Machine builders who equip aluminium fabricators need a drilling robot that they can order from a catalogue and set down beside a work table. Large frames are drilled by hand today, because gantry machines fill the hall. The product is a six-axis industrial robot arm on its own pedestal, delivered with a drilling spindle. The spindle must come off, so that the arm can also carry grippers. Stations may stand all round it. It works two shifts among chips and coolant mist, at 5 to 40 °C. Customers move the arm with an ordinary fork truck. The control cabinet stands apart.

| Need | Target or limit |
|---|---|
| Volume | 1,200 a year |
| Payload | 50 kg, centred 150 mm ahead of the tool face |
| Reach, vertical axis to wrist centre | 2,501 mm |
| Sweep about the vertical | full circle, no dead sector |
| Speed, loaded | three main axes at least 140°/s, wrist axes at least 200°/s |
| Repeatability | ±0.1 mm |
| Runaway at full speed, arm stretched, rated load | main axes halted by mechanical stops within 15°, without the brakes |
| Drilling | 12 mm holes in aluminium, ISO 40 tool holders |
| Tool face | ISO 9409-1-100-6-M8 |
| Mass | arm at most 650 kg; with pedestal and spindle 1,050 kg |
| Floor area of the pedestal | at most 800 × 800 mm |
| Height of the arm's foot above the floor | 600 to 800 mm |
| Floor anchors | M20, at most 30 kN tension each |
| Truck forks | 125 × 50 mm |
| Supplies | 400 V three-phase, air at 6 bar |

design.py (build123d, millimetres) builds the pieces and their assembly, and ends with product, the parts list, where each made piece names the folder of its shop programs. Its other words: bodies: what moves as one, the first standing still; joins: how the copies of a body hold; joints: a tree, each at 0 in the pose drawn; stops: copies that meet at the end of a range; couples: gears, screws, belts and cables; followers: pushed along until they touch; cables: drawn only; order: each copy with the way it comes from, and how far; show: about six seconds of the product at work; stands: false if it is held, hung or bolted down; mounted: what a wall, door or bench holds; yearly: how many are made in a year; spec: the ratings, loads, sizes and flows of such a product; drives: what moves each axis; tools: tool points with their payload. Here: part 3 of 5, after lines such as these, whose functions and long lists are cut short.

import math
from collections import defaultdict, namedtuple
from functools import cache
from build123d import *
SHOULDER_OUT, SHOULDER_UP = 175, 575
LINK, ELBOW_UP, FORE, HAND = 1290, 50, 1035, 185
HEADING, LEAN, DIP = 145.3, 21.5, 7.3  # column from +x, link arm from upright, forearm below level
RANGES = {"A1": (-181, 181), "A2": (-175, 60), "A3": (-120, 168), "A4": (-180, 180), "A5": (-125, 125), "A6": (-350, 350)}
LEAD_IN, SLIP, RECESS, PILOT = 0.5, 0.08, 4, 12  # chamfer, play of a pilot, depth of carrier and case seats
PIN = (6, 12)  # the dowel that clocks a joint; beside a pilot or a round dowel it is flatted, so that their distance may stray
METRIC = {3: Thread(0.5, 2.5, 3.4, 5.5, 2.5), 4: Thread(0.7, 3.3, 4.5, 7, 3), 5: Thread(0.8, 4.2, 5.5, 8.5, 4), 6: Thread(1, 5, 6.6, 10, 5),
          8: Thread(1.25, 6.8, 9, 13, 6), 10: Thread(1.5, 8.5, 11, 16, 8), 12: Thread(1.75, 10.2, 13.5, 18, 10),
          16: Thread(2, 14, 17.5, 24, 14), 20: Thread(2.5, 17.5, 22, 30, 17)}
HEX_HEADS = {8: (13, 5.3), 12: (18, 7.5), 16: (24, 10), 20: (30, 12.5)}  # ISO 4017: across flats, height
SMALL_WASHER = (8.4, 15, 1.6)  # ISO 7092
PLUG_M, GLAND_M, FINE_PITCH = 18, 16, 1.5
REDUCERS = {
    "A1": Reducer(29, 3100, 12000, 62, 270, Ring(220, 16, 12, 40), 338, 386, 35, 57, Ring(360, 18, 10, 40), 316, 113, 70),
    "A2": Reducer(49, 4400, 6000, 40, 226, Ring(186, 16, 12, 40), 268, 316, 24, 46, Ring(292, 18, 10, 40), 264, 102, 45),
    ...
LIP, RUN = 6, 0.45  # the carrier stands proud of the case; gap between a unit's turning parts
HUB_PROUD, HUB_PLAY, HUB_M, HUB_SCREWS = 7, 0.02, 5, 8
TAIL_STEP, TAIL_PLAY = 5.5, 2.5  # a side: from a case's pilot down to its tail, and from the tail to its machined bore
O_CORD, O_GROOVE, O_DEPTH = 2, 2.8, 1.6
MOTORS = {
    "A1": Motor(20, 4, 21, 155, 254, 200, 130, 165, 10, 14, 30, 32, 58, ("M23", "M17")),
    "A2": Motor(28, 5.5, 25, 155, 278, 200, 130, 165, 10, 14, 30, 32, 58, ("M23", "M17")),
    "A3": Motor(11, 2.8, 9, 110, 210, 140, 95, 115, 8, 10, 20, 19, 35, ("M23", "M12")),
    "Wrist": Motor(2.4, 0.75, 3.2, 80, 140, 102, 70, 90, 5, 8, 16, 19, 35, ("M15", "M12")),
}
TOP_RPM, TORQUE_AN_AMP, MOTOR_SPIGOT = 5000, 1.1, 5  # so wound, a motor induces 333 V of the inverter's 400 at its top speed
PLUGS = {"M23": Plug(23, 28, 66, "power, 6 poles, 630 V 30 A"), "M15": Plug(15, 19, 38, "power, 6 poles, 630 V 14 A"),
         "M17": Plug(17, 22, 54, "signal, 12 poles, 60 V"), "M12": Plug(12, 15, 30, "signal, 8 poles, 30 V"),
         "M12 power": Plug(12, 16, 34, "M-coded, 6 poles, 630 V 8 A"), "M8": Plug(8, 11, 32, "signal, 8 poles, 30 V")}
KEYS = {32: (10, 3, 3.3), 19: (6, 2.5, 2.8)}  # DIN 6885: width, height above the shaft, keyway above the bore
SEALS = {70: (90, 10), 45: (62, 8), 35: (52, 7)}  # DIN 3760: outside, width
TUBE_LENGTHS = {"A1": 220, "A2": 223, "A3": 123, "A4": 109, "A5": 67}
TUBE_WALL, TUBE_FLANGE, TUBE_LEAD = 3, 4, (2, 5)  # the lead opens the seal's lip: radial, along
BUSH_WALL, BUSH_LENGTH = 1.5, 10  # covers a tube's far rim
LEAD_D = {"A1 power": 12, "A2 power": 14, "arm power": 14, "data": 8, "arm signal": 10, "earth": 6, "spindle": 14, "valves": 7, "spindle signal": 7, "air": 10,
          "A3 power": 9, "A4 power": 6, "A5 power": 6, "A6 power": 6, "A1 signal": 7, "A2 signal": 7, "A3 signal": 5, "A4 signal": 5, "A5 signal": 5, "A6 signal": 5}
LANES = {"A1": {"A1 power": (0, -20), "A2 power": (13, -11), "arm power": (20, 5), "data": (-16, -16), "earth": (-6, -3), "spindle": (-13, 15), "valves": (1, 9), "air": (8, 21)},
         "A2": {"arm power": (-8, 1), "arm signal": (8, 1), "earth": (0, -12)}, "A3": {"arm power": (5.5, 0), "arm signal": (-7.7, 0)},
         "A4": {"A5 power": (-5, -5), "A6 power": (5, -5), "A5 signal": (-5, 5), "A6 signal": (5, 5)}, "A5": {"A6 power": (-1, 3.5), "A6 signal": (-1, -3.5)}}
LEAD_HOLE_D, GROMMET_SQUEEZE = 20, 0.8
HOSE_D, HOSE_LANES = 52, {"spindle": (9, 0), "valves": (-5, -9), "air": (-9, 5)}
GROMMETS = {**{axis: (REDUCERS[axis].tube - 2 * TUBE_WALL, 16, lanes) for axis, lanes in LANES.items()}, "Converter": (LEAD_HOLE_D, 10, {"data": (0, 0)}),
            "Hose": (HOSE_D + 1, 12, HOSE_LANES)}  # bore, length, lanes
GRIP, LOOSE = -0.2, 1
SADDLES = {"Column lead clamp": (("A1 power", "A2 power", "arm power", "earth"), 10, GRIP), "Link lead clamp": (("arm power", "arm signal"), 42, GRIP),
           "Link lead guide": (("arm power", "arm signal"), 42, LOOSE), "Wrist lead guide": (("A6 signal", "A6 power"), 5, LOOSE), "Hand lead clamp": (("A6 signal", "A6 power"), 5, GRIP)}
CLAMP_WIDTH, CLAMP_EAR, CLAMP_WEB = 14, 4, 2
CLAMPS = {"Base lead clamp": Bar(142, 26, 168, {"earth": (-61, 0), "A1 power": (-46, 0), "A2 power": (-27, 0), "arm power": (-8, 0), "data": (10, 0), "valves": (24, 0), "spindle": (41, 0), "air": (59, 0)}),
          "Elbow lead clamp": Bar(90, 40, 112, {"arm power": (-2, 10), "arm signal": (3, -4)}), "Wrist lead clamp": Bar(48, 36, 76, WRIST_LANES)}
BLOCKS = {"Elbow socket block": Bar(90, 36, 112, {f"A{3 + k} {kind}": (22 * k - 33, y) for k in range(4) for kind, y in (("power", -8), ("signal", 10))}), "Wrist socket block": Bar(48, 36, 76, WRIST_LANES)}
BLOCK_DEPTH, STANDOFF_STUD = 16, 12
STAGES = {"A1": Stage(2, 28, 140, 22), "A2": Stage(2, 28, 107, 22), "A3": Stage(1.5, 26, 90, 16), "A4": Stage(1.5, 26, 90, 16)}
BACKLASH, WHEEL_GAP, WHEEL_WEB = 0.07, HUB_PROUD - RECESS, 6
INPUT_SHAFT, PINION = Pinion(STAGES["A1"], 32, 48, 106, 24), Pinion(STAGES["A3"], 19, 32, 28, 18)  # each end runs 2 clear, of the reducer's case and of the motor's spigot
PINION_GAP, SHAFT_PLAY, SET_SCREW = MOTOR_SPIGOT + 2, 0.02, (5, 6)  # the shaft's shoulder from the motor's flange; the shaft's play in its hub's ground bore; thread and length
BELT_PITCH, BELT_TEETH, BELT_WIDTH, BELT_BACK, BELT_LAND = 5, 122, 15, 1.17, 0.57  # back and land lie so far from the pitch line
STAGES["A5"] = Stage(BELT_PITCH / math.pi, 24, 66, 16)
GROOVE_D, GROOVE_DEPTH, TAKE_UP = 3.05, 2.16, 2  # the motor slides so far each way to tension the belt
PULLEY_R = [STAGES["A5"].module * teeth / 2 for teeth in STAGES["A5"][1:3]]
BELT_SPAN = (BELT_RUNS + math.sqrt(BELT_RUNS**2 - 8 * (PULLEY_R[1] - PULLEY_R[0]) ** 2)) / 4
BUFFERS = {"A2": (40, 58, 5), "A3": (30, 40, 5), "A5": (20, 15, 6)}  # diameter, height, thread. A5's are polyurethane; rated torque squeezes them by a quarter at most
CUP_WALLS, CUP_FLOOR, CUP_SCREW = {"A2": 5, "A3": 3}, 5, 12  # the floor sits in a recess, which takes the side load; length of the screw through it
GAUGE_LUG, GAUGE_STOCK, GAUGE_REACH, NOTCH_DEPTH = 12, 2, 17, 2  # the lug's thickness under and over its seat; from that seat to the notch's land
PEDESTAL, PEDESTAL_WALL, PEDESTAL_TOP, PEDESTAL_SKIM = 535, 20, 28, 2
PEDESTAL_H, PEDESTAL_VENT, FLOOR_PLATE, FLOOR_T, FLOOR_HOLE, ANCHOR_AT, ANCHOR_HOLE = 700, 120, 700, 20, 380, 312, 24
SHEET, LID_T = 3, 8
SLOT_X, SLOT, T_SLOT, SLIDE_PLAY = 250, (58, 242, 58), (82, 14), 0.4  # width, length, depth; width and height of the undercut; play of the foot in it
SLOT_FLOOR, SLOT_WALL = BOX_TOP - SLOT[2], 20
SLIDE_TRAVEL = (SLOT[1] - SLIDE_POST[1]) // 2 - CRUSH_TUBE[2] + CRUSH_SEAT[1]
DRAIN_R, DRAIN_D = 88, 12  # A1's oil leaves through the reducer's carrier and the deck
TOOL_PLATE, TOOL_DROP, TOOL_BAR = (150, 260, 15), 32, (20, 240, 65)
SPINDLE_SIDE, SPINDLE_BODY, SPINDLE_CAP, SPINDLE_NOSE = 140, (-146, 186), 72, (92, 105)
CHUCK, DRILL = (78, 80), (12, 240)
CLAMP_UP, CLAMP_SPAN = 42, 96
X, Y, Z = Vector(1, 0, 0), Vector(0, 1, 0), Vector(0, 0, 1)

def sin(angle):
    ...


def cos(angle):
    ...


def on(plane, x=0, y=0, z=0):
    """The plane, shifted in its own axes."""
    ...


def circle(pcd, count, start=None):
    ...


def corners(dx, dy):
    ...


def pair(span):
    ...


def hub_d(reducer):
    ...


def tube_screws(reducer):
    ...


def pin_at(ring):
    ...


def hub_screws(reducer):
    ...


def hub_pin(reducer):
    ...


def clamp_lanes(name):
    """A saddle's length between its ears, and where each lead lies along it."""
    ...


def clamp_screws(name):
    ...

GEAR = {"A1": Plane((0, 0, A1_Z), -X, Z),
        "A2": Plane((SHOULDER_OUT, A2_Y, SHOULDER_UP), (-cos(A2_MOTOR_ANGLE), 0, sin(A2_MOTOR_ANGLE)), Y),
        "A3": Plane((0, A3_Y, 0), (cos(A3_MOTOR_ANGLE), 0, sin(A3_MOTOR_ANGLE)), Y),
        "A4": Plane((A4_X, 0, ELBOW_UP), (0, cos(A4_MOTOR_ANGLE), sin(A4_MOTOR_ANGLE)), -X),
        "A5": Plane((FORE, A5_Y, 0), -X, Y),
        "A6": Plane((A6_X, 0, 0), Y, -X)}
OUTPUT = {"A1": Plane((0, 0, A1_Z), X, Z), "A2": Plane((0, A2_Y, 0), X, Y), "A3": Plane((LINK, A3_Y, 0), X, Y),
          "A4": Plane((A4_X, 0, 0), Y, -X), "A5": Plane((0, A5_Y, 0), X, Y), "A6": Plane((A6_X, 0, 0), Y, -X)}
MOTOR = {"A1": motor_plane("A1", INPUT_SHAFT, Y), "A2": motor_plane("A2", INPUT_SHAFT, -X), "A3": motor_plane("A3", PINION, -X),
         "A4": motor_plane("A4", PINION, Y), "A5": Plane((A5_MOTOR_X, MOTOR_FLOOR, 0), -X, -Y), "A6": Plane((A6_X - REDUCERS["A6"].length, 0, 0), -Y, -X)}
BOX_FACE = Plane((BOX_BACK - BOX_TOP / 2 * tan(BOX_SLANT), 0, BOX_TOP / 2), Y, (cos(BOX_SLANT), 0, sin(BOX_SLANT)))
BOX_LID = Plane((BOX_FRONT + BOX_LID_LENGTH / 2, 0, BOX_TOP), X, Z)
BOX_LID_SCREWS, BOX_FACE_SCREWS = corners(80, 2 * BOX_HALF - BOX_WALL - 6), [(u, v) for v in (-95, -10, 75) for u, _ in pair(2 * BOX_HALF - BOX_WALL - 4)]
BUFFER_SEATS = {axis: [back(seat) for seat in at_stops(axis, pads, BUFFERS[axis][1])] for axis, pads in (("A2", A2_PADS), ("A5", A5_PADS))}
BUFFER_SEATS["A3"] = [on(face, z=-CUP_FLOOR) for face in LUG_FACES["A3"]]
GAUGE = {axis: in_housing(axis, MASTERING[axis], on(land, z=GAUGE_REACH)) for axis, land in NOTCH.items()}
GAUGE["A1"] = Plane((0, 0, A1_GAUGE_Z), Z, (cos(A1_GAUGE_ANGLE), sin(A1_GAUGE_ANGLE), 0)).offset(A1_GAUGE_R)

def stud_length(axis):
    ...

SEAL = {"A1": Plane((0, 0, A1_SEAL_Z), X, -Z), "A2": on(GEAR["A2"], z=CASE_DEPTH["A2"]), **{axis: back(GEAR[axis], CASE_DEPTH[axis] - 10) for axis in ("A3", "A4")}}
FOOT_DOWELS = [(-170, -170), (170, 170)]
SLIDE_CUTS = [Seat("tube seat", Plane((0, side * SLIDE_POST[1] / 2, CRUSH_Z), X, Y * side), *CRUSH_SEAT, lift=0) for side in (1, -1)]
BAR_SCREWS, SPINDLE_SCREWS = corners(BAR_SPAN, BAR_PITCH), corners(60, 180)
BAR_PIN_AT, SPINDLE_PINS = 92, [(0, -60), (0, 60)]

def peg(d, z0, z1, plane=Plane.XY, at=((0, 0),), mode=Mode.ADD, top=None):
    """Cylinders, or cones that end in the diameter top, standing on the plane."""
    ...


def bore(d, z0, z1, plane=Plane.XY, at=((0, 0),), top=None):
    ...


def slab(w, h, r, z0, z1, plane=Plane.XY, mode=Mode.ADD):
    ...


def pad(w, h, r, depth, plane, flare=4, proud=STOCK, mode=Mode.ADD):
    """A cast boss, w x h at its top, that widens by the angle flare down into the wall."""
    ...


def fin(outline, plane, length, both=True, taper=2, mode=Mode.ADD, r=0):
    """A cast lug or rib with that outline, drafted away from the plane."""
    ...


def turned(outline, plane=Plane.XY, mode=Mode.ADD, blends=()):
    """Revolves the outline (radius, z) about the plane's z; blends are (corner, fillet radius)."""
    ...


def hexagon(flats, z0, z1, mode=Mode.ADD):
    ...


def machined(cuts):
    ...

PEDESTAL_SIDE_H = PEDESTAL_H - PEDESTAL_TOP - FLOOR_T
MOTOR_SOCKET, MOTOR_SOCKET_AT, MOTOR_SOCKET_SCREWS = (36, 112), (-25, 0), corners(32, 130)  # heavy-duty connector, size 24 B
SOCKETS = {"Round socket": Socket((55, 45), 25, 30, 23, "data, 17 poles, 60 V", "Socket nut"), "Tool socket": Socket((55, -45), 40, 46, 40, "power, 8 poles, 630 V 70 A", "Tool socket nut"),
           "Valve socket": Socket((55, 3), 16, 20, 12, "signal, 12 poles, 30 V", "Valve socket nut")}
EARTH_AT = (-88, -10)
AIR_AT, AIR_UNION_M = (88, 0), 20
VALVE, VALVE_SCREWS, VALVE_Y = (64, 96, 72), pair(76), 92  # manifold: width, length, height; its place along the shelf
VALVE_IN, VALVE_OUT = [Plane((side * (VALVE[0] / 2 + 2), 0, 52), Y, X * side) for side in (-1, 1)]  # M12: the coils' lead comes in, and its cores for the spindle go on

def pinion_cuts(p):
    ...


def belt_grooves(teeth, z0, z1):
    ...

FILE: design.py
# ---------------------------------------------------------------- bought reducers, without teeth and rollers: insides
def o_groove(d, z):
    turned([(d / 2 - O_DEPTH, z - O_GROOVE / 2), (d, z - O_GROOVE / 2), (d, z + O_GROOVE / 2), (d / 2 - O_DEPTH, z + O_GROOVE / 2)], mode=Mode.SUBTRACT)


def disc_room(r):
    """Where the two discs run between the carrier's plates, and the radii of the cranks' circle and of a crank."""
    return round(0.3 * r.length), round(0.66 * r.length), (r.out_d + r.tube + 14) / 4, round(0.06 * r.out_d)


def out_thread(r):
    return round(1.7 * r.out.m) + 1


MAIN_BEARING, WRIST_BEARING = (8, 14), (5, 10)  # sections of the angular-contact pairs and of the crossed-roller rings


def reducer_bearings(axis):
    """The section of a reducer's output bearings, and where each begins."""
    low, high, *_ = disc_room(REDUCERS[axis])
    return (MAIN_BEARING, (low - MAIN_BEARING[1], high)) if axis in MAIN_AXES else (WRIST_BEARING, (REDUCERS[axis].flange,))


@cache
def make_reducer_case(axis):
    r = REDUCERS[axis]
    front, flange, pilot, hole, c = r.front_d / 2, r.flange_d / 2, (r.pilot_d - SLIP) / 2, r.out_d / 2 + RUN, 1
    tail = r.pilot_d / 2 - (TAIL_STEP if r.tube else 1)
    inside = [(hub_d(r) / 2 + RUN, r.length), (hub_d(r) / 2 + RUN, r.length - 3), (hole, r.length - 3)] if r.tube else [(35, r.length), (35, r.length - 6), (20 + RUN, r.length - 6), (20 + RUN, 36 + RUN), (hole, 36 + RUN)]
    with BuildPart() as case:
        turned([(hole, LIP), (front - c, LIP), (front, LIP + c), (front, r.flange), (flange - c, r.flange), (flange, r.flange + c), (flange, r.seat), (pilot, r.seat),
                (pilot, r.seat + PILOT - c), (tail, r.seat + PILOT), (tail, r.length), *inside])
        bore(METRIC[r.case.m].clear, r.flange, r.seat, at=circle(*r.case[:2]))
        bore(PIN[0], r.seat - PIN[1] / 2, r.seat, at=pin_at(r.case))
        if r.tube in SEALS:
            o_groove(r.pilot_d, r.seat + PILOT / 2)
        (height, width), starts = reducer_bearings(axis)
        for z in starts:
            bore(r.out_d + 2 * height, z, z + width)
        if not r.tube:
            bore(5, r.length - 11, r.length, at=circle(MOTORS["Wrist"].pcd, 4))
    return case.part


@cache
def make_reducer_carrier(axis):
    r = REDUCERS[axis]
    low, high, cranks, crank = disc_room(r)
    top = high + MAIN_BEARING[1] if axis in MAIN_AXES else r.length - 7 - RUN if r.tube else 36
    with BuildPart() as carrier:
        peg(r.out_d - SLIP, 0, top)
        chamfer(carrier.edges().group_by(Axis.Z)[0], 1)
        if axis in MAIN_AXES:
            bore(r.out_d, low, high)
            peg(2.4 * crank, low, high, at=circle(2 * cranks, 3))
            bore(2 * crank, low - 3, top, at=circle(2 * cranks, 3, 0))
        bore(r.tube + 14 + 2 * RUN, 16 - RUN, top)
        bore(r.out.m, 0, out_thread(r), at=circle(*r.out[:2]))
        bore(PIN[0], 0, PIN[1] / 2 + 1, at=pin_at(r.out))
        if axis == "A1":  # the oil port, with the seat of its O-ring
            bore(DRAIN_D - 2, 0, low, at=[(0, DRAIN_R)])
            bore(DRAIN_D + 2 + 2 * O_CORD, 0, O_DEPTH, at=[(0, DRAIN_R)])
        if r.tube:
            bore(r.tube + SLIP, 0, top)
            bore(4, 0, 9, at=tube_screws(r))
        if r.tube in SEALS:
            bore(r.tube + 2 * O_DEPTH, 0, O_GROOVE)  # seat of the cable tube's O-ring
    return carrier.part


@cache
def make_reducer_input(axis):
    r = REDUCERS[axis]
    with BuildPart() as shaft:
        if r.tube:
            end = r.length + HUB_PROUD
            peg(r.tube + 14, 16, end)
            peg(hub_d(r) + 8, r.length - 7, r.length - 3 - RUN)
            peg(hub_d(r) - HUB_PLAY, r.length - 4, end)
            chamfer(shaft.edges().group_by(Axis.Z)[-1], 1)
            bore(r.tube + 4, 0, end)
            bore(HUB_M, end - 8, end, at=hub_screws(r))
            bore(PIN[0], end - PIN[1] / 2 - 1, end, at=hub_pin(r))
        else:
            motor, end = MOTORS["Wrist"], r.length - 7
            peg(14, 16, 37)
            peg(40, 37, end)
            bore(motor.shaft, r.length - motor.reach - 1, end)
            slab(motor.shaft / 2 + KEYS[motor.shaft][2], KEYS[motor.shaft][0], 0, r.length - motor.reach - 1, end, on(Plane.XY, (motor.shaft / 2 + KEYS[motor.shaft][2]) / 2), Mode.SUBTRACT)
    return shaft.part


MAIN_AXES, THROW = ("A1", "A2", "A3"), 1.5


@cache
def make_reducer_disc(axis):
    r = REDUCERS[axis]
    low, high, cranks, crank = disc_room(r)
    with BuildPart() as disc:
        peg(r.out_d - 2 * THROW, 0.2, (high - low) / 2 - 0.2)
        bore(r.tube + 20, 0, high)
        bore(2 * (crank + THROW + 1), 0, high, at=circle(2 * cranks, 3, 0))
        bore(2.4 * crank + 2 * THROW + 1, 0, high, at=circle(2 * cranks, 3))
    return disc.part


@cache
def make_reducer_crank(axis):
    r = REDUCERS[axis]
    low, high, cranks, crank = disc_room(r)
    with BuildPart() as shaft:
        peg(2 * crank, low - 3, r.length - 8)
        for z, side in ((low, 1), ((low + high) / 2, -1)):
            peg(2 * (crank + THROW + 1), z, z + (high - low) / 2, at=[(side * THROW, 0)])
        peg(2 * cranks - r.tube - 15, high + MAIN_BEARING[1] + 1, r.length - 8)  # its planet gear
    return shaft.part


@cache
def make_ring(inside, outside, width):
    with BuildPart() as ring:
        peg(outside, 0, width)
        bore(inside, 0, width)
    return ring.part


def make_reducer_bearing(axis):
    d, (height, width) = REDUCERS[axis].out_d, reducer_bearings(axis)[0]
    return make_ring(d + SLIP, d + 2 * height, width)


# ---------------------------------------------------------------- bought servo motors: insides
def notch_at(m):
    return round(m.pcd / 2 * cos(45) - METRIC[m.m].head / 2 - 3)


def motor_insides(m):
    """Bore, outside and width of each part inside a motor, and where its copies begin."""
    room, length, journal = round(2.6 * notch_at(m)), m.length, m.shaft + 1
    return {"bearing": (journal + 0.1, 2 * m.shaft + 4, round(0.06 * length), [4, round(0.76 * length)]),
            "stator": (round(0.6 * room), room, round(0.44 * length), [round(0.12 * length)]),
            "brake": (journal + 2 * RUN, room - 6, round(0.14 * length), [round(0.59 * length)]),
            "resolver": (journal + 2 * RUN, 52, round(0.1 * length), [round(0.85 * length)])}


def socket_planes(m):
    """The mouths of the power and the resolver socket: along the side on the outer motors, across the back on the enclosed ones."""
    if m.side > 150:
        return [Plane((m.side / 2 + 22, y, m.length - 62), X, -Z) for y in (19, -19)]
    half = PLUGS[m.plugs[0]].d / 2 + 1
    return [Plane((-12, y, m.length + half), Y, X) for y in (half, -half)]


SOCKET_THREAD = 8


@cache
def make_motor_housing(size):
    m = MOTORS[size]
    groove, mouths = notch_at(m), list(zip(socket_planes(m), map(PLUGS.get, m.plugs)))
    with BuildPart() as housing:
        with BuildSketch():
            Rectangle(m.side, m.side)
            Circle(m.corner / 2, mode=Mode.INTERSECT)
        extrude(amount=m.length - 3)
        chamfer(housing.edges().group_by(Axis.Z)[-1], 2)
        for x, y in corners(2 * groove + 60, 2 * groove + 60):  # grooves for the screws and their key
            slab(60, 60, METRIC[m.m].head / 2, m.foot, m.length, on(Plane.XY, x, y), Mode.SUBTRACT)
        for z in (m.foot + 12, round(0.57 * m.length), round(0.84 * m.length)):  # seams of the end shields
            with BuildSketch(Plane.XY.offset(z)):
                Rectangle(2 * m.side, 2 * m.side)
                Rectangle(m.side - 2, m.side - 2, mode=Mode.SUBTRACT)
            extrude(amount=1.5, mode=Mode.SUBTRACT)
        bore(METRIC[m.m].clear, 0, m.foot, at=circle(m.pcd, 4))
        peg(2.8 * groove, m.length - 3, m.length)
        peg(m.pilot - SLIP, -MOTOR_SPIGOT, 0)
        chamfer(housing.edges().group_by(Axis.Z)[0], LEAD_IN)
        o_groove(m.pilot, -MOTOR_SPIGOT / 2)
        if m.side > 150:
            slab(8, 78, 2, m.length - 150, m.length - 8, on(Plane.XY, m.side / 2 + 2))
            for mouth, plug in mouths:
                peg(plug.d, 0, 37, Plane((m.side / 2, mouth.origin.Y, m.length - 30), Y, X))
                peg(plug.d - 2, -32, 0, mouth)
            eye = Plane((m.side / 2, 0, m.foot + 26), Y, X)  # the cap on the lifting thread
            peg(18, 0, 2, eye)
            bore(6, 0.5, 2, eye)
            for across, _ in pair(70):  # rails on the socket plate
                slab(4, 6, 1, m.length - 140, m.length - 14, on(Plane.XY, m.side / 2 + 7, across))
            length, middle = 0.57 * m.length - m.foot - 24, (0.57 * m.length + m.foot + 13) / 2
            for out in (Y, -X, -Y):
                side = Plane(out * m.side / 2, Z, out)
                if out == Y:  # the raised panel for the rating plate
                    pad(length, 2 * groove - 14, 3, 1, on(side, middle), 20, 4)
                for across, _ in pair(groove):  # ribs along the stator, and flutes along the brake
                    if out != Y:
                        pad(length, 8, 3, 1, on(side, middle, across), 20, 1.5)
                    slab(0.2 * m.length, 10, 4, -2, 0, on(side, 0.71 * m.length, across), Mode.SUBTRACT)
        else:
            power = mouths[0][0].origin
            slab(14, 4 * power.Y, 3, m.length, 2 * power.Z - m.length - 1, on(Plane.XY, power.X - 7))
        for mouth, plug in mouths:
            peg(plug.thread, 0, SOCKET_THREAD, mouth)
        bore(m.shaft + 1 + 2 * RUN, -MOTOR_SPIGOT, m.length - 5)
        for _, outside, width, starts in motor_insides(m).values():
            for z in starts:
                bore(outside, z, z + width)
    return housing.part


@cache
def make_motor_rotor(size):
    m = MOTORS[size]
    hole, _, width, (start,) = motor_insides(m)["stator"]
    key, proud, _ = KEYS[m.shaft]
    with BuildPart() as rotor:
        peg(m.shaft - SHAFT_PLAY, -m.reach, -PINION_GAP)
        chamfer(rotor.edges().group_by(Axis.Z)[0], 1)
        peg(m.shaft + 1, -PINION_GAP, m.length - 5 - RUN)
        peg(hole - 1, start + RUN, start + width - RUN)
        slab(2 * proud, key - 0.02, 0, 3 - m.reach, -PINION_GAP - 3, on(Plane.XY, m.shaft / 2))
    return rotor.part


def make_motor_part(size, part):
    return make_ring(*motor_insides(MOTORS[size])[part][:3])


@cache
def make_plug(size):
    thread, d, length, _ = PLUGS[size]
    with BuildPart() as plug:
        turned([(0, 0), (d / 2, 0), (d / 2, 0.3 * length), (d / 2 - 1, 0.32 * length), (d / 2 - 1, 0.9 * length), (0.36 * d, length), (0, length)])
        hexagon(d - 1.5, 0.7 * length, 0.86 * length)
        bore(thread, 0, SOCKET_THREAD + 1)
    return plug.part


@cache
def make_motor_pulley():
    p, tip, (key, _, depth) = PINION, PULLEY_R[0] - BELT_LAND, KEYS[PINION.bore]
    with BuildPart() as pulley:
        peg(2 * tip, p.length - p.face, p.length)
        belt_grooves(STAGES["A5"].pinion, p.length - p.face, p.length)
        peg(p.hub, 0, p.length - p.face)
        for z in (p.length - p.face - 1, p.length):
            peg(2 * tip + 6, z, z + 1)
        bore(p.bore, 0, p.length + 1)
        Box(p.bore / 2 + depth, key, p.length + 1, align=(Align.MIN, Align.CENTER, Align.MIN), mode=Mode.SUBTRACT)
        machined(pinion_cuts(p))
    return pulley.part


@cache
def make_belt():  # about the motor's axis, with the reducer's on +x
    small, large = PULLEY_R
    slope = math.degrees(math.asin((large - small) / BELT_SPAN))
    first, run, sunk = small * math.radians(90 - slope), BELT_SPAN * cos(slope), BELT_LAND + GROOVE_DEPTH - GROOVE_D / 2 - 0.05

    def tooth(s):
        """The centre of the tooth that lies s along the pitch line from behind the motor."""
        straight = min(max(s - first, 0), run)
        angle = 180 - math.degrees(min(s, first) / small + max(s - first - run, 0) / large)
        x, r = BELT_SPAN * straight / run, small + (large - small) * straight / run - sunk
        return x + r * cos(angle), r * sin(angle)

    with BuildPart() as belt:
        with BuildSketch():
            for grow, mode in ((BELT_BACK, Mode.ADD), (-BELT_LAND, Mode.SUBTRACT)):
                ends = ((0, small + grow), (BELT_SPAN, large + grow))
                for x, r in ends:
                    with Locations((x, 0)):
                        Circle(r, mode=mode)
                Polygon(*[(x - r * sin(slope), side * r * cos(slope)) for side in (-1, 1) for x, r in ends[::-side]], align=None, mode=mode)
            upper = [tooth(k * BELT_PITCH) for k in range(BELT_TEETH // 2 + 1)]
            with Locations(*upper, *[(x, -y) for x, y in upper[1:-1]]):
                Circle(GROOVE_D / 2 - 0.05)
        extrude(amount=BELT_WIDTH / 2, both=True)
    return belt.part


# ---------------------------------------------------------------- bought spindle, valve and fittings
SPINDLE_TIP, SPINDLE_SHAFT, TAPER = SPINDLE_BODY[0] - SPINDLE_NOSE[1], 65, (44.45, 25.4, 65.4)  # ISO 40 taper
PULL_STUD = 16
SPINDLE_SOCKET = Plane((0, -SPINDLE_SIDE / 2 - 20, 150), X, -Y)
SPINDLE_SIGNAL = Plane((0, -SPINDLE_SIDE / 2 - 6, 100), X, -Y)  # M12, for the fan and the drawbar's sensors
SPINDLE_PORTS = [Plane((x, -SPINDLE_SIDE / 2 - 14, z), X, -Y) for x, z in ((32, -40), (32, -10), (32, 20))]  # tool release, taper blast, sealing air


def spindle_section(z, side):
    with BuildSketch(Plane.XY.offset(z)) as outline:
        Rectangle(side, side)
        chamfer(outline.vertices(), 0.19 * side)
    return outline.sketch

def signal_socket(mouth):
    peg(PLUGS["M12"].d + 1, -6, 0, mouth)
    peg(PLUGS["M12"].thread, 0, SOCKET_THREAD, mouth)


SPINDLE_BACK = Plane((-SPINDLE_SIDE / 2, 0, -TOOL_DROP), Y, -X)


@cache
def make_spindle_body():
    low, high = SPINDLE_BODY
    with BuildPart() as body:
        extrude(spindle_section(low, SPINDLE_SIDE), high - low)
        extrude(spindle_section(45, 2 * SPINDLE_SIDE) - spindle_section(45, SPINDLE_SIDE - 3), 2, mode=Mode.SUBTRACT)  # seam of the release cylinder's cover
        bore(SPINDLE_SHAFT + 2 * RUN, low, 30)
        bore(80 + 2 * RUN, -120 - RUN, RUN)
        bore(8, -14, 0, SPINDLE_BACK, SPINDLE_SCREWS)
        bore(PIN[0], -PIN[1] / 2 - 1, 0, SPINDLE_BACK, SPINDLE_PINS)
        for out in (Y, -Y):  # the cover's sunk screws
            bore(7, -2, 0, Plane(out * SPINDLE_SIDE / 2, Z, out), [(z, 0) for z in (-14, 4, 22)])
        peg(28, -20, 0, SPINDLE_SOCKET)
        signal_socket(SPINDLE_SIGNAL)
        for fitting in SPINDLE_PORTS:
            peg(12, -14, 0, fitting)
    return body.part


@cache
def make_spindle_fan_cap():  # the fan is wired to the signal socket inside the body
    with BuildPart() as cap:
        low, top = SPINDLE_BODY[1], SPINDLE_BODY[1] + SPINDLE_CAP
        slab(SPINDLE_SIDE - 3, SPINDLE_SIDE - 3, 44, low, top)
        fillet(cap.edges().group_by(Axis.Z)[-1], 12)
        for out in (X, Y, -X, -Y):  # ribs
            for across, _ in pair(36):
                pad(SPINDLE_CAP - 20, 6, 2, 1, on(Plane(out * (SPINDLE_SIDE - 3) / 2, Z, out), (low + top) / 2 - 6, across), 20, 1.5)
        for r in (22, 34, 46):  # the fan's grille
            turned([(r, top - 6), (r + 7, top - 6), (r + 7, top), (r, top)], mode=Mode.SUBTRACT)
    return cap.part


@cache
def make_spindle_nose():
    r, top = SPINDLE_NOSE[0] / 2, SPINDLE_BODY[0]
    with BuildPart() as nose:
        turned([(0, SPINDLE_TIP), (r - 3, SPINDLE_TIP), (r, SPINDLE_TIP + 3), (r, top - 12), (r + 16, top - 12), (r + 16, top), (0, top)])
        bore(SPINDLE_SHAFT + 2 * RUN, SPINDLE_TIP, top)
        bore(10, SPINDLE_TIP, top - 14, at=circle(2 * r + 4, 12))  # flutes
    return nose.part


@cache
def make_spindle_shaft():
    with BuildPart() as shaft:
        peg(SPINDLE_SHAFT, SPINDLE_TIP - 2, 29)
        peg(80, -120, 0)
        bore(TAPER[0], SPINDLE_TIP - 2, SPINDLE_TIP - 2 + TAPER[2], top=TAPER[1])
        peg(PULL_STUD, SPINDLE_TIP - 20 + TAPER[2], SPINDLE_TIP + TAPER[2])  # the pull stud in the drawbar's grip
    return shaft.part


@cache
def make_collet_chuck():
    r, length = CHUCK[0] / 2, CHUCK[1]
    with BuildPart() as chuck:
        turned([(0, -length), (r - 4, -length), (r, 4 - length), (r, 36 - length), (r - 10, 38 - length), (r - 10, -24), (r - 3, -22), (r - 3, -16), (r - 7, -13), (r - 3, -10), (r - 3, -2),
                (TAPER[0] / 2, -2), (TAPER[0] / 2, 0), (TAPER[1] / 2, TAPER[2]), (0, TAPER[2])])
        bore(9, -length, 22 - length, at=circle(2 * r, 6))  # spanner slots of the nut
        bore(DRILL[0], -length, 45 - length)
        bore(PULL_STUD, TAPER[2] - 22, TAPER[2])
    return chuck.part


@cache
def make_drill():
    d, length = DRILL
    with BuildPart() as drill:
        with BuildSketch(mode=Mode.PRIVATE) as web:
            Circle(d / 2 - 0.05)
            with Locations(*pair(0.9 * d)):
                Circle(0.33 * d, mode=Mode.SUBTRACT)
        pitch = (length - 24) / 6
        for k in range(6):
            add(Solid.extrude_linear_with_rotation(web.face(), (0, 0, 0), (0, 0, pitch), 180).moved(Pos(0, 0, 4 - length + k * pitch)))
        peg(0.5, -length, 4 - length, top=d - 0.5)
        peg(d, -20, 45)
    return drill.part


@cache
def make_valve():
    w, length, h = VALVE
    with BuildPart() as valve:
        slab(w + 24, 20, 3, 0, 8)
        slab(w, length, 3, 0, 0.45 * h)
        for y in (-32, 0, 32):
            slab(w - 8, 26, 2, 0.45 * h, h, on(Plane.XY, y=y))
            peg(14, 0, 18, Plane((w / 2, y, 20), Y, X))  # push-in fitting
        peg(18, 0, 18, Plane((-w / 2, 0, 20), Y, -X))  # the supply's fitting
        signal_socket(VALVE_IN)
        signal_socket(VALVE_OUT)
        bore(4, 0, 8, at=VALVE_SCREWS)
    return valve.part


@cache
def make_hose_clamp():
    with BuildPart() as clamp:
        slab(CLAMP_SPAN + 18, 32, 8, 0, 8)
        ring = Plane((0, 0, CLAMP_UP), X, Y)
        peg(HOSE_D + 22, -16, 16, ring)
        slab(HOSE_D + 30, 20, 3, -14, 14, ring)  # hinge and latch
        slab(44, 30, 2, 8, 20)
        bore(HOSE_D + 1, -16, 16, ring)
        bore(METRIC[6].clear, 0, 8, at=pair(CLAMP_SPAN))
    return clamp.part


@cache
def make_motor_socket():
    w, h = MOTOR_SOCKET
    with BuildPart() as socket:
        slab(w + 7, h + 28, 3, 0, 5)
        slab(w + 7, h + 8, 4, 5, 28)
        slab(w - 2, h - 2, 2, -16, 0)
        slab(w + 7, h + 8, 4, 29, 104)  # the cabinet cable's hood, latched on
        slab(w, h, 4, 28, 29)
        for y in (-38, 38):
            slab(w + 15, 16, 2, 12, 44, on(Plane.XY, y=y))
        peg(36, 104, 128)
        bore(METRIC[4].clear, 0, 5, at=MOTOR_SOCKET_SCREWS)
    return socket.part


@cache
def make_round_socket(name):
    s = SOCKETS[name]
    with BuildPart() as socket:
        peg(s.m, -12, 0)
        hexagon(s.flats, 0, 5)
        peg(s.coupling, 5, 26)
        bore(0.75 * s.coupling, 12, 26)
        slab(3, 2, 0, 12, 26, on(Plane.XY, 0.375 * s.coupling - 0.5))  # its key
    return socket.part


@cache
def make_nut(d, flats, height):
    with BuildPart() as nut:
        hexagon(flats, 0, height)
        bore(d, 0, height)
    return nut.part


@cache
def make_gland(d):
    with BuildPart() as gland:
        turned([(0, -8), (8, -8), (8, 0), (7.6, 0), (7.6, 5.5), (10.6, 5.5), (10.6, 19), (7.6, 25), (0, 25)])
        hexagon(19, 0, 3.5)
        bore(d + GRIP, -8, 25)
    return gland.part


@cache
def make_grommet(name):  # keeps the leads apart and off the metal; those of the converter and the hose grip
    d, length, lanes = GROMMETS[name]
    with BuildPart() as grommet:
        peg(d + GROMMET_SQUEEZE, 0, length)
        chamfer(grommet.edges().filter_by(GeomType.CIRCLE), 1)
        for lead, lane in lanes.items():
            bore(LEAD_D[lead] + (0.6 if name in LANES else -0.2), 0, length, at=[lane])
    return grommet.part


@cache
def make_rim_bush(d):
    seat, rim, t = d / 2 - TUBE_WALL + 0.2, d / 2 - 1, BUSH_WALL
    with BuildPart() as bush:
        turned([(seat - t, -BUSH_LENGTH), (seat - LEAD_IN, -BUSH_LENGTH), (seat, 1 - BUSH_LENGTH), (seat, 0), (rim, 0), (rim, 2 * t), (seat - t, 2 * t)], blends=[((seat - t, 2 * t), 2.5)])
    return bush.part


@cache
def make_saddle(name):
    (length, lanes), (_, height, play) = clamp_lanes(name), SADDLES[name]
    with BuildPart() as saddle:
        slab(length + 24, CLAMP_WIDTH, 4, 0, CLAMP_EAR)
        slab(length, CLAMP_WIDTH, 0, 0, height + max(map(LEAD_D.get, lanes)) / 2 + CLAMP_WEB)
        for lead, x in lanes.items():
            bore(LEAD_D[lead] + play, -CLAMP_WIDTH, CLAMP_WIDTH, Plane((x, 0, height), X, Y))
        bore(METRIC[5].clear, 0, CLAMP_EAR, at=clamp_screws(name))
    return saddle.part


def eared_bar(bar, depth):
    slab(bar.span + 12, CLAMP_WIDTH, 4, 0, CLAMP_EAR)
    slab(bar.length, bar.width, 3, 0, depth)
    bore(METRIC[5].clear, 0, CLAMP_EAR, at=pair(bar.span))


@cache
def make_split_clamp(name):
    with BuildPart() as clamp:
        eared_bar(CLAMPS[name], CLAMP_WIDTH)
        for lead, lane in CLAMPS[name].lanes.items():
            bore(LEAD_D[lead] + GRIP, 0, CLAMP_WIDTH, at=[lane])
    return clamp.part


def block_plug(lead):
    return "M8" if "signal" in lead else "M15" if lead == "A3 power" else "M12 power"


@cache
def make_socket_block(name):
    with BuildPart() as block:
        eared_bar(BLOCKS[name], BLOCK_DEPTH)
        for lead, lane in BLOCKS[name].lanes.items():
            peg(PLUGS[block_plug(lead)].thread, BLOCK_DEPTH, BLOCK_DEPTH + SOCKET_THREAD, at=[lane])
    return block.part


@cache
def make_standoff(length, stud=STANDOFF_STUD):
    with BuildPart() as standoff:
        hexagon(8, 0, length)
        turned([*shank(5, stud), (0, 0)])
        bore(5, length - 10, length)
    return standoff.part


@cache
def make_air_union():
    with BuildPart() as union:
        peg(AIR_UNION_M, -22, 0)
        hexagon(24, 0, 6)
        peg(18, 6, 18)
        bore(LEAD_D["air"], -22, 18)
    return union.part


@cache
def make_set_screw():  # ISO 4026
    m, length = SET_SCREW
    with BuildPart() as screw:
        turned([*shank(m, length), (0, 0)])
        hexagon(m / 2, -3, 0, Mode.SUBTRACT)
    return screw.part


@cache
def make_buffer(axis):
    d, height, m = BUFFERS[axis]
    with BuildPart() as buffer:
        peg(d, 0, height)
        fillet(buffer.edges().group_by(Axis.Z)[-1], 2)
        peg(m, -stud_length(axis), 0)
    return buffer.part


@cache
def make_oil_plug():  # DIN 908
    with BuildPart() as plug:
        peg(PLUG_M, -12, 0)
        peg(23, 0, 4)
        hexagon(8, -3.5, 4, Mode.SUBTRACT)
    return plug.part


@cache
def make_gauge_cartridge():
    tip = 1 - GAUGE_REACH
    with BuildPart() as gauge:
        turned([(0, tip), (0.3, tip), (2, tip + 2), (2, -GAUGE_LUG), (4, -GAUGE_LUG), (4, 0), (0, 0)])
        hexagon(14, 0, 5)
        peg(12, 5, 14)
        bore(4, 10, 14)
    return gauge.part


@cache
def make_shaft_seal(d):
    (outside, w), r = SEALS[d], d / 2
    h = outside / 2 - r
    with BuildPart() as seal:
        turned([(r + a * h, b * w) for a, b in ((0.93, 0), (1, 0.1), (1, 0.9), (0.93, 1), (0.72, 1), (0.72, 0.28))]
               + [(r + a * w, b * w) for a, b in ((0.3, 0.28), (0.3, 0.95), (0.23, 0.95), (0, 0.72), (0.2, 0.28), (0.22, 0))])
    return seal.part


@cache
def make_o_ring(d):
    with BuildPart() as ring:
        Torus((d + O_CORD) / 2, O_CORD / 2)
    return ring.part


@cache
def make_dowel(d, length):
    with BuildPart() as dowel:
        peg(d, 0, length)
        chamfer(dowel.edges().filter_by(GeomType.CIRCLE), d / 10)
    return dowel.part


@cache
def make_flatted_dowel(d, length):  # locates along y only
    with BuildPart() as dowel:
        add(make_dowel(d, length))
        peg(d + (0.03 if d > 10 else 0.02), d / 10, length / 2)  # the shank is p6
        for side in (1, -1):
            fin([(side * d / 8, d / 2), (side * 0.4 * d, 0), (side * d / 8, -d / 2), (side * d, -d / 2), (side * d, d / 2)], Plane.XY.offset(length / 2), length, False, 0, Mode.SUBTRACT)
    return dowel.part


def shank(m, length):
    tip = min(0.12 * m, 0.6)
    return [(0, -length), (m / 2 - tip, -length), (m / 2, tip - length), (m / 2, 0)]


@cache
def make_screw(m, length):  # ISO 4762
    r = METRIC[m].head / 2
    with BuildPart() as screw:
        turned([*shank(m, length), (r, 0), (r, 0.9 * m), (0.9 * r, m), (0, m)])
        hexagon(METRIC[m].key, 0.45 * m, m, Mode.SUBTRACT)
    return screw.part


@cache
def make_bolt(m, length):  # ISO 4017
    with BuildPart() as bolt:
        turned([*shank(m, length), (0, 0)])
        hexagon(HEX_HEADS[m][0], 0, HEX_HEADS[m][1])
    return bolt.part


# ---------------------------------------------------------------- the links' frames
def point(place, x=0, y=0, z=0):
    return [round(v, 4) for v in (place * Pos(x, y, z)).position]


def way(place, x=0, y=0, z=1):
    return [round(v, 7) for v in ((place * Pos(x, y, z)).position - place.position).normalized()]


def posture(heading, lean, dip, facing=180):
    """The six angles and link frames that hold the spindle upright, with the flange looking toward facing."""
    column = Pos(0, 0, PEDESTAL_H) * Rot(0, 0, heading)
    link = column * Pos(SHOULDER_OUT, 0, SHOULDER_UP) * Rot(0, lean - 90, 0)
    arm = link * Pos(LINK, 0, 0) * Rot(0, 90 - lean + dip, 0)
    fx, fy, fz = way(arm.inverse(), cos(facing), sin(facing), 0)
    side = math.copysign(1, fy)
    roll, bend = math.degrees(math.atan2(-side * fy, side * fz)), -side * math.degrees(math.acos(fx))
    forearm = arm * Pos(0, 0, ELBOW_UP) * Rot(roll, 0, 0)
    hand = forearm * Pos(FORE, 0, 0) * Rot(0, bend, 0)
    _, uy, uz = way(hand.inverse())
    spin = math.degrees(math.atan2(-uy, uz))
    return dict(zip(RANGES, (heading - 180, lean - 90, 90 - lean + dip, roll, bend, spin))), (column, link, arm, forearm, hand, hand * Rot(spin, 0, 0))


LINKS = ("base", "column", "link arm", "arm", "forearm", "hand", "flange")
ANGLES, MOVING = posture(HEADING, LEAN, DIP)
FRAME = dict(zip(LINKS, (Pos(0, 0, PEDESTAL_H), *MOVING)))
# For each axis: the link that holds reducer case and motor, the link on the carrier, and the motor's size
SIDES = {"A1": ("column", "base", "A1"), "A2": ("column", "link arm", "A2"), "A3": ("arm", "link arm", "A3"),
         "A4": ("arm", "forearm", "Wrist"), "A5": ("forearm", "hand", "Wrist"), "A6": ("hand", "flange", "Wrist")}
FLIP = Rot(180, 0, 0)


def at(link, plane=Plane.XY, x=0, y=0, z=0):
    return FRAME[link] * plane.location * Pos(x, y, z)


# ---------------------------------------------------------------- parts list
ORANGE, BLACK = "#f2651f paint", "#17181b paint"
# The foundry delivers the A356 castings solution treated and aged to T6, with a yield of 200 MPa; the 42CrMo4 comes quenched and tempered to 30 HRC
IRON, CAST_ALU, TOUGH_STEEL, MILD, ALU = "ductile iron", "aluminium A356", "alloy steel 42CrMo4", "mild steel S235", "aluminium 6061-T6"
CRUSH_ALU, CUP_NAMES = "aluminium 6063-T6", {"A2": "Buffer", "A3": "A3 buffer"}  # in the quality for crash boxes, which folds without cracking
SCREW_FINISH = {(10, 40): ORANGE, (8, 35): ORANGE, (6, 12): "zinc steel", (6, 20): "zinc steel", (10, 30): "zinc steel"}
WHEEL_NAMES = {"A1": "A1 gear wheel", "A2": "A2 gear wheel", "A3": "Arm gear wheel", "A4": "Arm gear wheel", "A5": "A5 pulley"}
MADE = [(MILD, "#26282d paint", ["Floor plate", "Pedestal wide wall", "Pedestal narrow wall", "Pedestal top"]),
        (IRON, BLACK, ["Base"]), (IRON, ORANGE, ["Column", "Link arm"]),
        (CAST_ALU, ORANGE, ["Arm housing", "Elbow cover", "Side cover", "Forearm", "Wrist body", "Wrist cover", "Tilt housing"]), (CAST_ALU, BLACK, ["Cable cowl", "Converter box"]),
        ("structural steel S355", BLACK, ["Box lid"]), ("steel DC01", BLACK, ["Converter lid"]), ("steel DC01", "zinc steel", ["Connector plate", "Cable guard"]),
        ("structural steel S355", "zinc steel", ["Fork pocket", "Fork pocket plate", "Valve bracket"]), (TOUGH_STEEL, "blackened steel", ["Stop slide"]), (CRUSH_ALU, BLACK, ["Crush tube"]),
        (TOUGH_STEEL, "bright steel", ["Input shaft", "Pinion", *[WHEEL_NAMES[axis] for axis in MAIN_AXES]]),
        ("steel C45", "blackened steel", ["Tool spigot", *[f"{axis} cable tube" for axis in TUBE_LENGTHS]]), ("steel C45", ORANGE, ["Forearm flange"]),
        (TOUGH_STEEL, ORANGE, ["Tool flange"]), (ALU, ORANGE, ["Tilt cap"]),
        (ALU, "aluminium", ["A5 pulley", "Motor plate", "Adapter plate", "Spindle plate", "Spacer bar"]), ("FR4", "green plastic", ["Converter board"]), (CRUSH_ALU, ORANGE, [*CUP_NAMES.values()])]
PIECES = {name: {"folder": name.lower().replace(" ", "_"), "material": material, "finish": finish} for material, finish, names in MADE for name in names}
PLACES, BODIES = defaultdict(list), defaultdict(list, {link: [] for link in LINKS})
JOINS, JOINTS, COUPLES, STOPS, FOLLOWERS, MOTOR_COPIES = [], [], [], [], [], {}


def bought(name, sold_as, material=None, finish=None, grams=None, threads=None):
    words = {"bought": sold_as, "material": material, "finish": finish, "grams": grams and round(grams), "threads": threads}
    PIECES[name] = {key: value for key, value in words.items() if value}
    return name


def threads(d, z0, z1, plane=Plane.XY, places=((0, 0),), male=False, pitch=None):
    return [{"male": male, "d": d, "pitch": pitch or METRIC[d].pitch, "from": point(plane.location, x, y, z0), "to": point(plane.location, x, y, z1)} for x, y in places]


def put(piece, place, body):
    PLACES[piece].append(place)
    BODIES[body].append(f"{piece}-{len(PLACES[piece])}")
    return BODIES[body][-1]


def step(copies, place, travel):
    """The copies come in along the z of place: from above if travel is positive."""
    return {"put": copies, "from": way(place, z=travel), "travel": abs(travel)}


def fit(piece, place, body, travel, join=None, places=((0, 0),)):
    copies = [put(piece, place * Pos(x, y), body) for x, y in places]
    JOINS.extend([copy, *join] for copy in copies if join)
    return step(copies, place, travel)


def group(name, steps, place, travel):
    return [{"group": name, "steps": steps}, step([f"@{name}"], place, travel)]


def screws(m, length, place, places, body):
    """In a medium threadlocker, which also seals the open threads: grade 12.9 between iron and steel, 8.8 on and in aluminium (M5 at 5, M6 at 9, M8 at 22 N m)."""
    return fit(bought(f"Screw M{m}x{length}", f"ISO4762 M{m}x{length}", finish=SCREW_FINISH.get((m, length))), place, body, length + 2, places=places)


def washered_screws(length, place, places, body):
    """M8 on cast aluminium."""
    washer = bought("Washer M8", "hardened washer {} x {} x {}, small series".format(*SMALL_WASHER), "steel C45", "blackened steel", 2)
    return [fit(washer, place, body, 10, places=places), screws(8, length, place * Pos(0, 0, SMALL_WASHER[2]), places, body)]


def bolts(m, length, place, places, body, side=0):
    """Washers and bolts; where something stands over them, they are brought in along the y of place, from that side."""
    path = [[(length + 45) * v for v in way(place)]] + ([[250 * v for v in way(place, 0, side, 0)]] if side else [])
    return [{"put": [put(name, place * Pos(x, y, z), body) for x, y in places], "path": path}
            for name, z in ((bought(f"Washer M{m}", f"ISO7089 M{m}", finish="zinc steel"), 0), (bought(f"Bolt M{m}x{length}", f"ISO4017 M{m}x{length}", finish="zinc steel"), 3))]


def dowels(d, length, place, places, body, into):
    return fit(bought(f"Dowel {d}x{length}", f"ISO2338 {d}x{length}"), place * Pos(0, 0, -length / 2), body, length, (into, "press"), places)


def flatted_dowel(d, length, place, hole, body, into, partner=(0, 0)):
    """Its lands bear across the line to its partner, the pilot or the round dowel."""
    name = bought(f"Flatted dowel {d}x{length}", f"flat-sided dowel pin {d} x {length}, hardened and ground, shank p6", "steel", "bright steel", d * d * length / 200)
    (x, y), (u, v) = hole, partner
    return fit(name, place * Pos(x, y, -length / 2) * Rot(0, 0, math.degrees(math.atan2(y - v, x - u))), body, length, (into, "press"))


def o_ring(pilot, place, body, travel):
    d = pilot - 2 * O_CORD
    return fit(bought(f"O ring {d}", f"ORING {d}x{O_CORD}", "rubber NBR"), place, body, travel)


def grommet(name, place, body, travel, into):
    d, length, lanes = GROMMETS[name]
    return fit(bought(f"{name} grommet", f"slit cable grommet {d:g} x {length} for {len(lanes)} leads", "rubber NBR", "black rubber"), place, body, travel, (into, "press"))


def saddle(name, place, body):
    leads, _, play = SADDLES[name]
    sold_as = f"{'smooth split guide' if play == LOOSE else 'rubber-lined split clamp'} for leads of {' and '.join(str(LEAD_D[lead]) for lead in leads)}"
    return [fit(bought(name, sold_as, "PA6", "black plastic"), place, body, 90), screws(5, 12, place * Pos(0, 0, CLAMP_EAR), clamp_screws(name), body) | {"travel": 90}]


def split_clamp(name, place, body):
    bought(name, f"split strain-relief frame {CLAMPS[name].length} long, with slit rubber inserts for {len(CLAMPS[name].lanes)} leads", "PA6-GF30", "black plastic")
    return fit(name, place, body, 40)


def standoffs(length, place, places, body, stud=STANDOFF_STUD, name=None):
    name = bought(name or f"Standoff {length}", f"hexagon standoff M5 x {length}, male and female", MILD, "zinc steel", 0.42 * length, threads(5, 0, -stud, male=True) + threads(5, length, length - 10))
    return fit(name, place, body, 30, places=places)


def socket_thread(size, mouth):
    return threads(PLUGS[size].thread, 0, SOCKET_THREAD, mouth, male=True, pitch=1)


def plugged(size, place, body):
    thread, d, length, duty = PLUGS[size]
    name = bought(f"Plug {size}", f"keyed circular plug {size} with coupling nut, {duty}", "brass", "chrome", d * d * length / 420, threads(thread, 0, SOCKET_THREAD + 1, pitch=1))
    return fit(name, place, body, 12)


def socket_block(name, place, body, travel):
    """The sockets of the leads that go on clip into the block; each lead that arrives has a plug of its own, slim enough for the tubes behind it."""
    mouths = [(block_plug(lead), on(Plane.XY, *lane, BLOCK_DEPTH)) for lead, lane in BLOCKS[name].lanes.items()]
    bought(name, f"holder with {len(mouths)} keyed circular sockets, for motors with brakes and resolvers, 630 V", "PA6-GF30", "#d8d2bd plastic", 16 * len(mouths),
           [thread for mouth in mouths for thread in socket_thread(*mouth)])
    return [fit(name, place, body, travel), *[plugged(size, place * mouth.location, body) for size, mouth in mouths]]


def buffers(axis, link):
    d, height, m = BUFFERS[axis]
    name = bought(f"{axis} buffer", f"polyurethane stop buffer {d} x {height}, 92 Shore A, with stud M{m}", "polyurethane rubber", ORANGE, d * d * height / 700,
                  threads(m, 0, -stud_length(axis), male=True))
    return [fit(name, at(link, seat), link, 18) for seat in BUFFER_SEATS[axis]]


def crush_cups(axis, link):
    _, height, m = BUFFERS[axis]
    return [s for seat in BUFFER_SEATS[axis]
            for s in (fit(CUP_NAMES[axis], at(link, seat), link, 18), screws(m, CUP_SCREW, at(link, seat, z=CUP_FLOOR), [(0, 0)], link) | {"travel": height + CUP_SCREW})]


def oil_plugs(link, ports):
    name = bought("Oil plug", "screw plug DIN908 M18x1.5, magnetic, with captive sealing ring", MILD, ORANGE, 32, threads(PLUG_M, 0, -12, male=True, pitch=FINE_PITCH))
    return [fit(name, at(link, port), link, 16) for port, _ in ports]


def gauge(axis, link):
    name = bought("Gauge cartridge", "mastering gauge cartridge M8", "stainless steel 303", "bright steel", 16, threads(8, 0, -GAUGE_LUG, male=True))
    return fit(name, at(link, GAUGE[axis]), link, GAUGE_REACH + 2)


def hinge(name, link, place):
    JOINTS.append({"name": name, "type": "hinge", "on": link, "moves": name, "at": point(place), "axis": way(place)})
    return name


for (axis, (low, high)), parent, child, about in zip(RANGES.items(), LINKS, LINKS[1:], (Z, Y, Y, X, Y, X)):
    JOINTS.append({"name": axis, "type": "hinge", "on": parent, "moves": child, "at": point(at(SIDES[axis][0], GEAR[axis])), "axis": way(FRAME[child], *about),
                   "range": [round(low - ANGLES[axis], 1), round(high - ANGLES[axis], 1)]})


def reducer(axis):
    """The steps that build a reducer with its dowel, wheel and O-ring on the bench. The wheel's dowel is pressed in before the wheel goes on."""
    r, (link, output, _) = REDUCERS[axis], SIDES[axis]
    case, carrier, grams = at(link, GEAR[axis]), at(output, OUTPUT[axis]), 1000 * r.kg
    filling = "for an oil bath, with its output seal" if r.tube in SEALS else "sealed at input and output, filled with grease for life"
    unit = f"cycloidal reducer, {'hollow' if r.tube else 'coaxial'}, {r.ratio} to 1, {r.torque} N m, tilting moment {r.tilt} N m, flange {r.flange_d}, {filling}"
    turning, main = hinge(f"{axis} input", link, case), axis in MAIN_AXES

    def part(name, share, finish="bright steel", tapped_holes=None):
        return bought(f"{axis} reducer {name}", unit, "alloy steel", finish, share * grams, tapped_holes)

    end = r.length + HUB_PROUD
    parts = [put(part("case", 0.35 if main else 0.455, ORANGE, None if r.tube else threads(5, r.length, r.length - 11, places=circle(MOTORS["Wrist"].pcd, 4))), case, link),
             put(part("carrier", 0.33 if main else 0.47, "grey steel", threads(r.out.m, 0, out_thread(r), places=circle(*r.out[:2])) + (threads(4, 0, 9, places=tube_screws(r)) if r.tube else [])), carrier, output),
             put(part("input", 0.02 if main else 0.06, tapped_holes=r.tube and threads(HUB_M, end, end - 8, places=hub_screws(r))), case, turning)]
    COUPLES.append({"follows": turning, "drive": axis, "ratio": r.ratio if axis in ("A2", "A5") else -r.ratio, "between": [parts[2], parts[1]], "unit": True})
    parts += [put(part("bearing", 0.015), case * Pos(0, 0, z), link) for z in reducer_bearings(axis)[1]]
    if main:
        low, high, cranks, _ = disc_room(r)
        parts += [put(part("disc", 0.111), carrier * Pos(side * THROW, 0, z), output) for z, side in ((low, 1), ((low + high) / 2, -1))]
        parts += [put(part("crank", 0.016), carrier * Pos(x, y), output) for x, y in circle(2 * cranks, 3, 0)]
    steps = [{"put": parts}, flatted_dowel(*PIN, case * Pos(0, 0, r.seat), *pin_at(r.case), link, parts[0])]
    if r.tube:
        seat = case * Pos(0, 0, r.length + WHEEL_GAP)
        wheel = put(WHEEL_NAMES[axis], seat, turning)
        steps += [*group(f"{axis} wheel", [{"put": [wheel]}, flatted_dowel(*PIN, case * Pos(0, 0, end) * FLIP, *hub_pin(r), turning, wheel)], seat, 20),
                  screws(HUB_M, 12, case * Pos(0, 0, end + WHEEL_WEB), hub_screws(r), turning)]
    if r.tube in SEALS:
        steps.append(o_ring(r.pilot_d, case * Pos(0, 0, r.seat + PILOT / 2), link, r.length))
    return steps


def gearing(axis, housing, extra=lambda: []):
    """Seal, reducer and case screws go into the housing, then the cable tube with its O-ring, grommet and rim bush."""
    r, (link, output, _) = REDUCERS[axis], SIDES[axis]
    case, carrier, steps = at(link, GEAR[axis]), at(output, OUTPUT[axis]), []
    if r.tube in SEALS:
        outside, width = SEALS[r.tube]
        seal = bought(f"Shaft seal {r.tube}", f"rotary shaft seal {r.tube} x {outside} x {width}, type AS with dust lip, fkm", "rubber FKM", "black rubber", outside * width / 36)
        place, travel = (at(link, SEAL[axis], z=-1) * FLIP, -20) if axis == "A2" else (at(link, SEAL[axis], z=-width - 1), 20)  # lip toward the oil
        steps.append(fit(seal, place, link, travel, (housing, "press")))
    steps += [*group(f"{axis} reducer", reducer(axis) + extra(), case, -r.length - (60 if r.tube else 200)),
              screws(r.case.m, r.case.screw, case * Pos(0, 0, r.flange) * FLIP, circle(*r.case[:2]), link)]
    if r.tube in SEALS:
        steps.append(o_ring(r.tube + 2 * O_CORD, carrier * Pos(0, 0, O_GROOVE / 2), output, -10))
    if r.tube:
        steps += [fit(f"{axis} cable tube", carrier, output, -TUBE_LENGTHS[axis] - 10), screws(4, 10, carrier * Pos(0, 0, -TUBE_FLANGE) * FLIP, tube_screws(r), output),
                  grommet(axis, case * Pos(0, 0, -2), output, -30, f"{axis} cable tube-1"),
                  fit(bought(f"Rim bush {r.tube}", f"slit edge-protecting bush for a bore of {r.tube - 2 * TUBE_WALL}", "rubber NBR", "black rubber"), carrier * Pos(0, 0, TUBE_LENGTHS[axis]), output,
                      BUSH_LENGTH + 2, (f"{axis} cable tube-1", "press"))]
    return steps


def carrier_dowel(axis, into):
    """It is pressed into the bare link on the bench and slides into the carrier, so the reducer's bearings take no press force."""
    output = SIDES[axis][1]
    return flatted_dowel(*PIN, at(output, OUTPUT[axis]), *pin_at(REDUCERS[axis].out), output, into)


def carrier_screws(axis, floor):
    r, output = REDUCERS[axis], SIDES[axis][1]
    return screws(r.out.m, r.out.screw, at(output, OUTPUT[axis], z=-floor) * FLIP, circle(*r.out[:2]), output)

def motor(axis):
    """The steps that dress a motor on the bench: its pinion or pulley slides on over the key, in anti-fretting paste, and its plugs are screwed on.

    Nothing is pressed against the motor's bearings. The key carries the torque, at 42 MPa at most; the set screw, in threadlocker, takes up the play and holds the hub.
    """
    link, _, size = SIDES[axis]
    m, place = MOTORS[size], at(link, MOTOR[axis])
    unit = (f"AC servo motor, frame {m.side}, {m.torque} N m, {m.kw} kW, 400 V, {m.torque / TORQUE_AN_AMP:.1f} A, top speed {TOP_RPM} rpm, "
            "with shaft seal, 24 V spring brake, resolver and winding thermistor")
    gear, name = (INPUT_SHAFT, "Input shaft") if m.shaft == INPUT_SHAFT.bore else (PINION, "Pinion")
    if axis == "A5":
        name = bought("Motor pulley", f"flanged timing pulley HTD 5M, {STAGES[axis].pinion} teeth, bore {m.shaft} with keyway", "steel C45", "blackened steel", 130,
                      threads(SET_SCREW[0], 0, (gear.bore - gear.hub) / 2, pinion_cuts(gear)[0].plane))
    turning = "A6 input" if axis == "A6" else hinge(f"{axis} rotor", link, place)
    toward = MOTOR[axis].to_local_coords(GEAR[axis].origin)
    shaft = place * Rot(0, 0, 180) if axis == "A6" else place * Rot(0, 0, math.degrees(math.atan2(toward.Y, toward.X)) + (0 if axis == "A5" else 180 / gear.stage.pinion))
    sockets = [t for mouth, plug in zip(socket_planes(m), m.plugs) for t in socket_thread(plug, mouth)]
    parts = [put(bought(f"{size} motor housing", unit, "aluminium", "#23252b paint", 270 * m.kg, sockets), place, link),
             put(bought(f"{size} motor rotor", unit, "steel", "bright steel", 220 * m.kg), shaft, turning)]
    MOTOR_COPIES[axis] = parts[:]
    for (inner, (*_, starts)), share, finish in zip(motor_insides(m).items(), (15, 350, 115, 15), ("bright steel", "copper", "grey steel", "brass")):
        parts += [put(bought(f"{size} motor {inner}", unit, "steel", finish, share * m.kg), place * Pos(0, 0, z), link) for z in starts]
    steps = [{"put": parts}]
    if REDUCERS[axis].tube in SEALS:
        steps.append(o_ring(m.pilot, place * Pos(0, 0, -MOTOR_SPIGOT / 2), link, -m.reach - 5))
    if axis != "A6":  # whose keyed shaft slides straight into the reducer's input
        seat = shaft * Pos(0, 0, -PINION_GAP) * FLIP
        steps += [fit(name, seat, turning, m.reach),
                  fit(bought("Set screw", "ISO4026 M{}x{}".format(*SET_SCREW)), seat * on(pinion_cuts(gear)[0].plane, z=SET_SCREW[1] - (gear.hub - gear.bore) / 2).location, turning, 12)]
        mesh = {"belt": "A5 belt-1"} if axis == "A5" else {"ratio": -STAGES[axis].wheel / gear.stage.pinion}
        COUPLES.append({"follows": turning, "drive": f"{axis} input", "between": [BODIES[turning][-2], BODIES[f"{axis} input"][1]], **mesh})
    return steps + [plugged(plug, place * mouth.location, link) for mouth, plug in zip(socket_planes(m), m.plugs)]


def motor_screws(axis):
    link, _, size = SIDES[axis]
    m = MOTORS[size]
    return screws(m.m, m.screw, at(link, MOTOR[axis], z=m.foot), circle(m.pcd, 4), link)


def mounted_motor(axis, travel=130):
    return [*group(f"{axis} motor", motor(axis), at(SIDES[axis][0], MOTOR[axis]), travel), motor_screws(axis)]


def hose_clamp(place, body):
    name = bought("Hose clamp", f"hinged holder for corrugated hose {HOSE_D}", "PA6", "black plastic", 120)
    return [fit(name, place, body, 20), screws(6, 16, place * Pos(0, 0, 8), pair(CLAMP_SPAN), body)]


# ---------------------------------------------------------------- order of assembly
def pedestal():
    """Six plates, MAG welded and stress relieved; the top is faced, tapped and reamed afterwards. A round and a flatted dowel locate the base."""
    wall = Pos(0, 0, FLOOR_T + PEDESTAL_SIDE_H / 2)
    steps = [{"put": [put("Floor plate", Pos(0, 0, 0), "base")]}]
    for name, turn in (("Pedestal wide wall", 90), ("Pedestal wide wall", 270), ("Pedestal narrow wall", 0), ("Pedestal narrow wall", 180)):
        steps.append(fit(name, wall * Rot(0, 0, turn) * Rot(90, 0, 0) * Pos(0, 0, PEDESTAL / 2 - PEDESTAL_WALL), "base", 120, ("Floor plate-1", "weld")))
        JOINS.append([BODIES["base"][-1], "Pedestal top-1", "weld"])
    JOINS.extend([f"Pedestal wide wall-{a}", f"Pedestal narrow wall-{b}", "weld"] for a in (1, 2) for b in (1, 2))
    flatted = bought("Flatted dowel", "flat-sided dowel pin 12 x 30, hardened and ground, shank p6", "steel", "bright steel", 20)
    return [*steps, fit("Pedestal top", at("base"), "base", 40), dowels(12, 30, at("base"), FOOT_DOWELS[:1], "base", "Pedestal top-1"),
            fit(flatted, at("base", Plane.XY, *FOOT_DOWELS[1], -15) * Rot(0, 0, 45), "base", 30, ("Pedestal top-1", "press"))]


def connector_plate():
    place = at("base", BOX_FACE)
    face, socket = place * Pos(0, 0, SHEET), place * Pos(*MOTOR_SOCKET_AT)
    bought("Motor connector", "heavy-duty connector size 24 B, modules of 690 V 70 A and 500 V 16 A, bulkhead housing with hood", "aluminium", "#b4b8b8 paint", 900)
    for name, s in SOCKETS.items():
        bought(name, f"keyed circular panel socket M{s.coupling}, {s.duty}, body thread M{s.m}x1.5", "brass", "chrome", s.m**2 / 9, threads(s.m, 0, -12, male=True, pitch=FINE_PITCH))
        bought(s.nut, f"panel lock nut M{s.m}x1.5", "brass", "chrome", s.m / 3, threads(s.m, 0, 4, pitch=FINE_PITCH))
    bought("Air union", "push-in bulkhead union for tube 10, M20x1.5, 10 bar", "brass", "chrome", 55, threads(AIR_UNION_M, 0, -22, male=True, pitch=FINE_PITCH))
    bought("Union nut", "panel lock nut M20x1.5", "brass", "chrome", 8, threads(AIR_UNION_M, 0, 5, pitch=FINE_PITCH))
    steps = [{"put": [put("Connector plate", place, "base")]},
             fit("Motor connector", socket * Pos(0, 0, SHEET), "base", 30), screws(4, 16, socket * Pos(0, 0, SHEET + 5), MOTOR_SOCKET_SCREWS, "base"),
             fit(bought("Nut M4", "ISO4032 M4"), socket * FLIP, "base", 15, places=MOTOR_SOCKET_SCREWS),
             *[part for name, s in SOCKETS.items() for part in (fit(name, face * Pos(*s.at), "base", 20), fit(s.nut, place * Pos(*s.at, -4), "base", -15))],
             fit("Air union", face * Pos(*AIR_AT), "base", 30), fit("Union nut", place * Pos(*AIR_AT, -5), "base", -25),
             fit(bought("Bolt M8x25", "ISO4017 M8x25"), place * Pos(*EARTH_AT) * FLIP, "base", 30), fit(bought("Nut M8", "ISO4032 M8"), face * Pos(*EARTH_AT), "base", 30)]
    return [*group("connector plate", steps, place, 60), screws(6, 12, face, BOX_FACE_SCREWS, "base")]


def trailing_stop():
    """The crush tubes are bonded into the slide with retaining compound. It drops through the entry into its T-slot, on MoS2 paste, and the box's lid keeps it there."""
    place, name = at("base", x=SLOT_X, z=SLOT_FLOOR), "A1 stop"
    slide = put("Stop slide", place, name)
    tubes = [fit("Crush tube", place * on(seat.plane, z=-seat.depth).location, name, 10, (slide, "glue")) for seat in SLIDE_CUTS]
    JOINTS.append({"name": name, "type": "slide", "on": "base", "moves": name, "at": point(place), "axis": [0, 1, 0], "range": [-SLIDE_TRAVEL, SLIDE_TRAVEL]})
    STOPS.extend({"joint": name, "at": side * SLIDE_TRAVEL, "between": [*tube["put"], "Base-1"]} for side, tube in zip((1, -1), tubes))
    FOLLOWERS.append({"joint": name, "between": [slide, "Column-1"], "pushed": True})
    return [*group("trailing stop", [{"put": [slide]}, *tubes], place, SLOT[2] + 5), fit("Box lid", at("base", BOX_LID), "base", 40), screws(6, 20, at("base", BOX_LID, z=LID_T), BOX_LID_SCREWS, "base")]
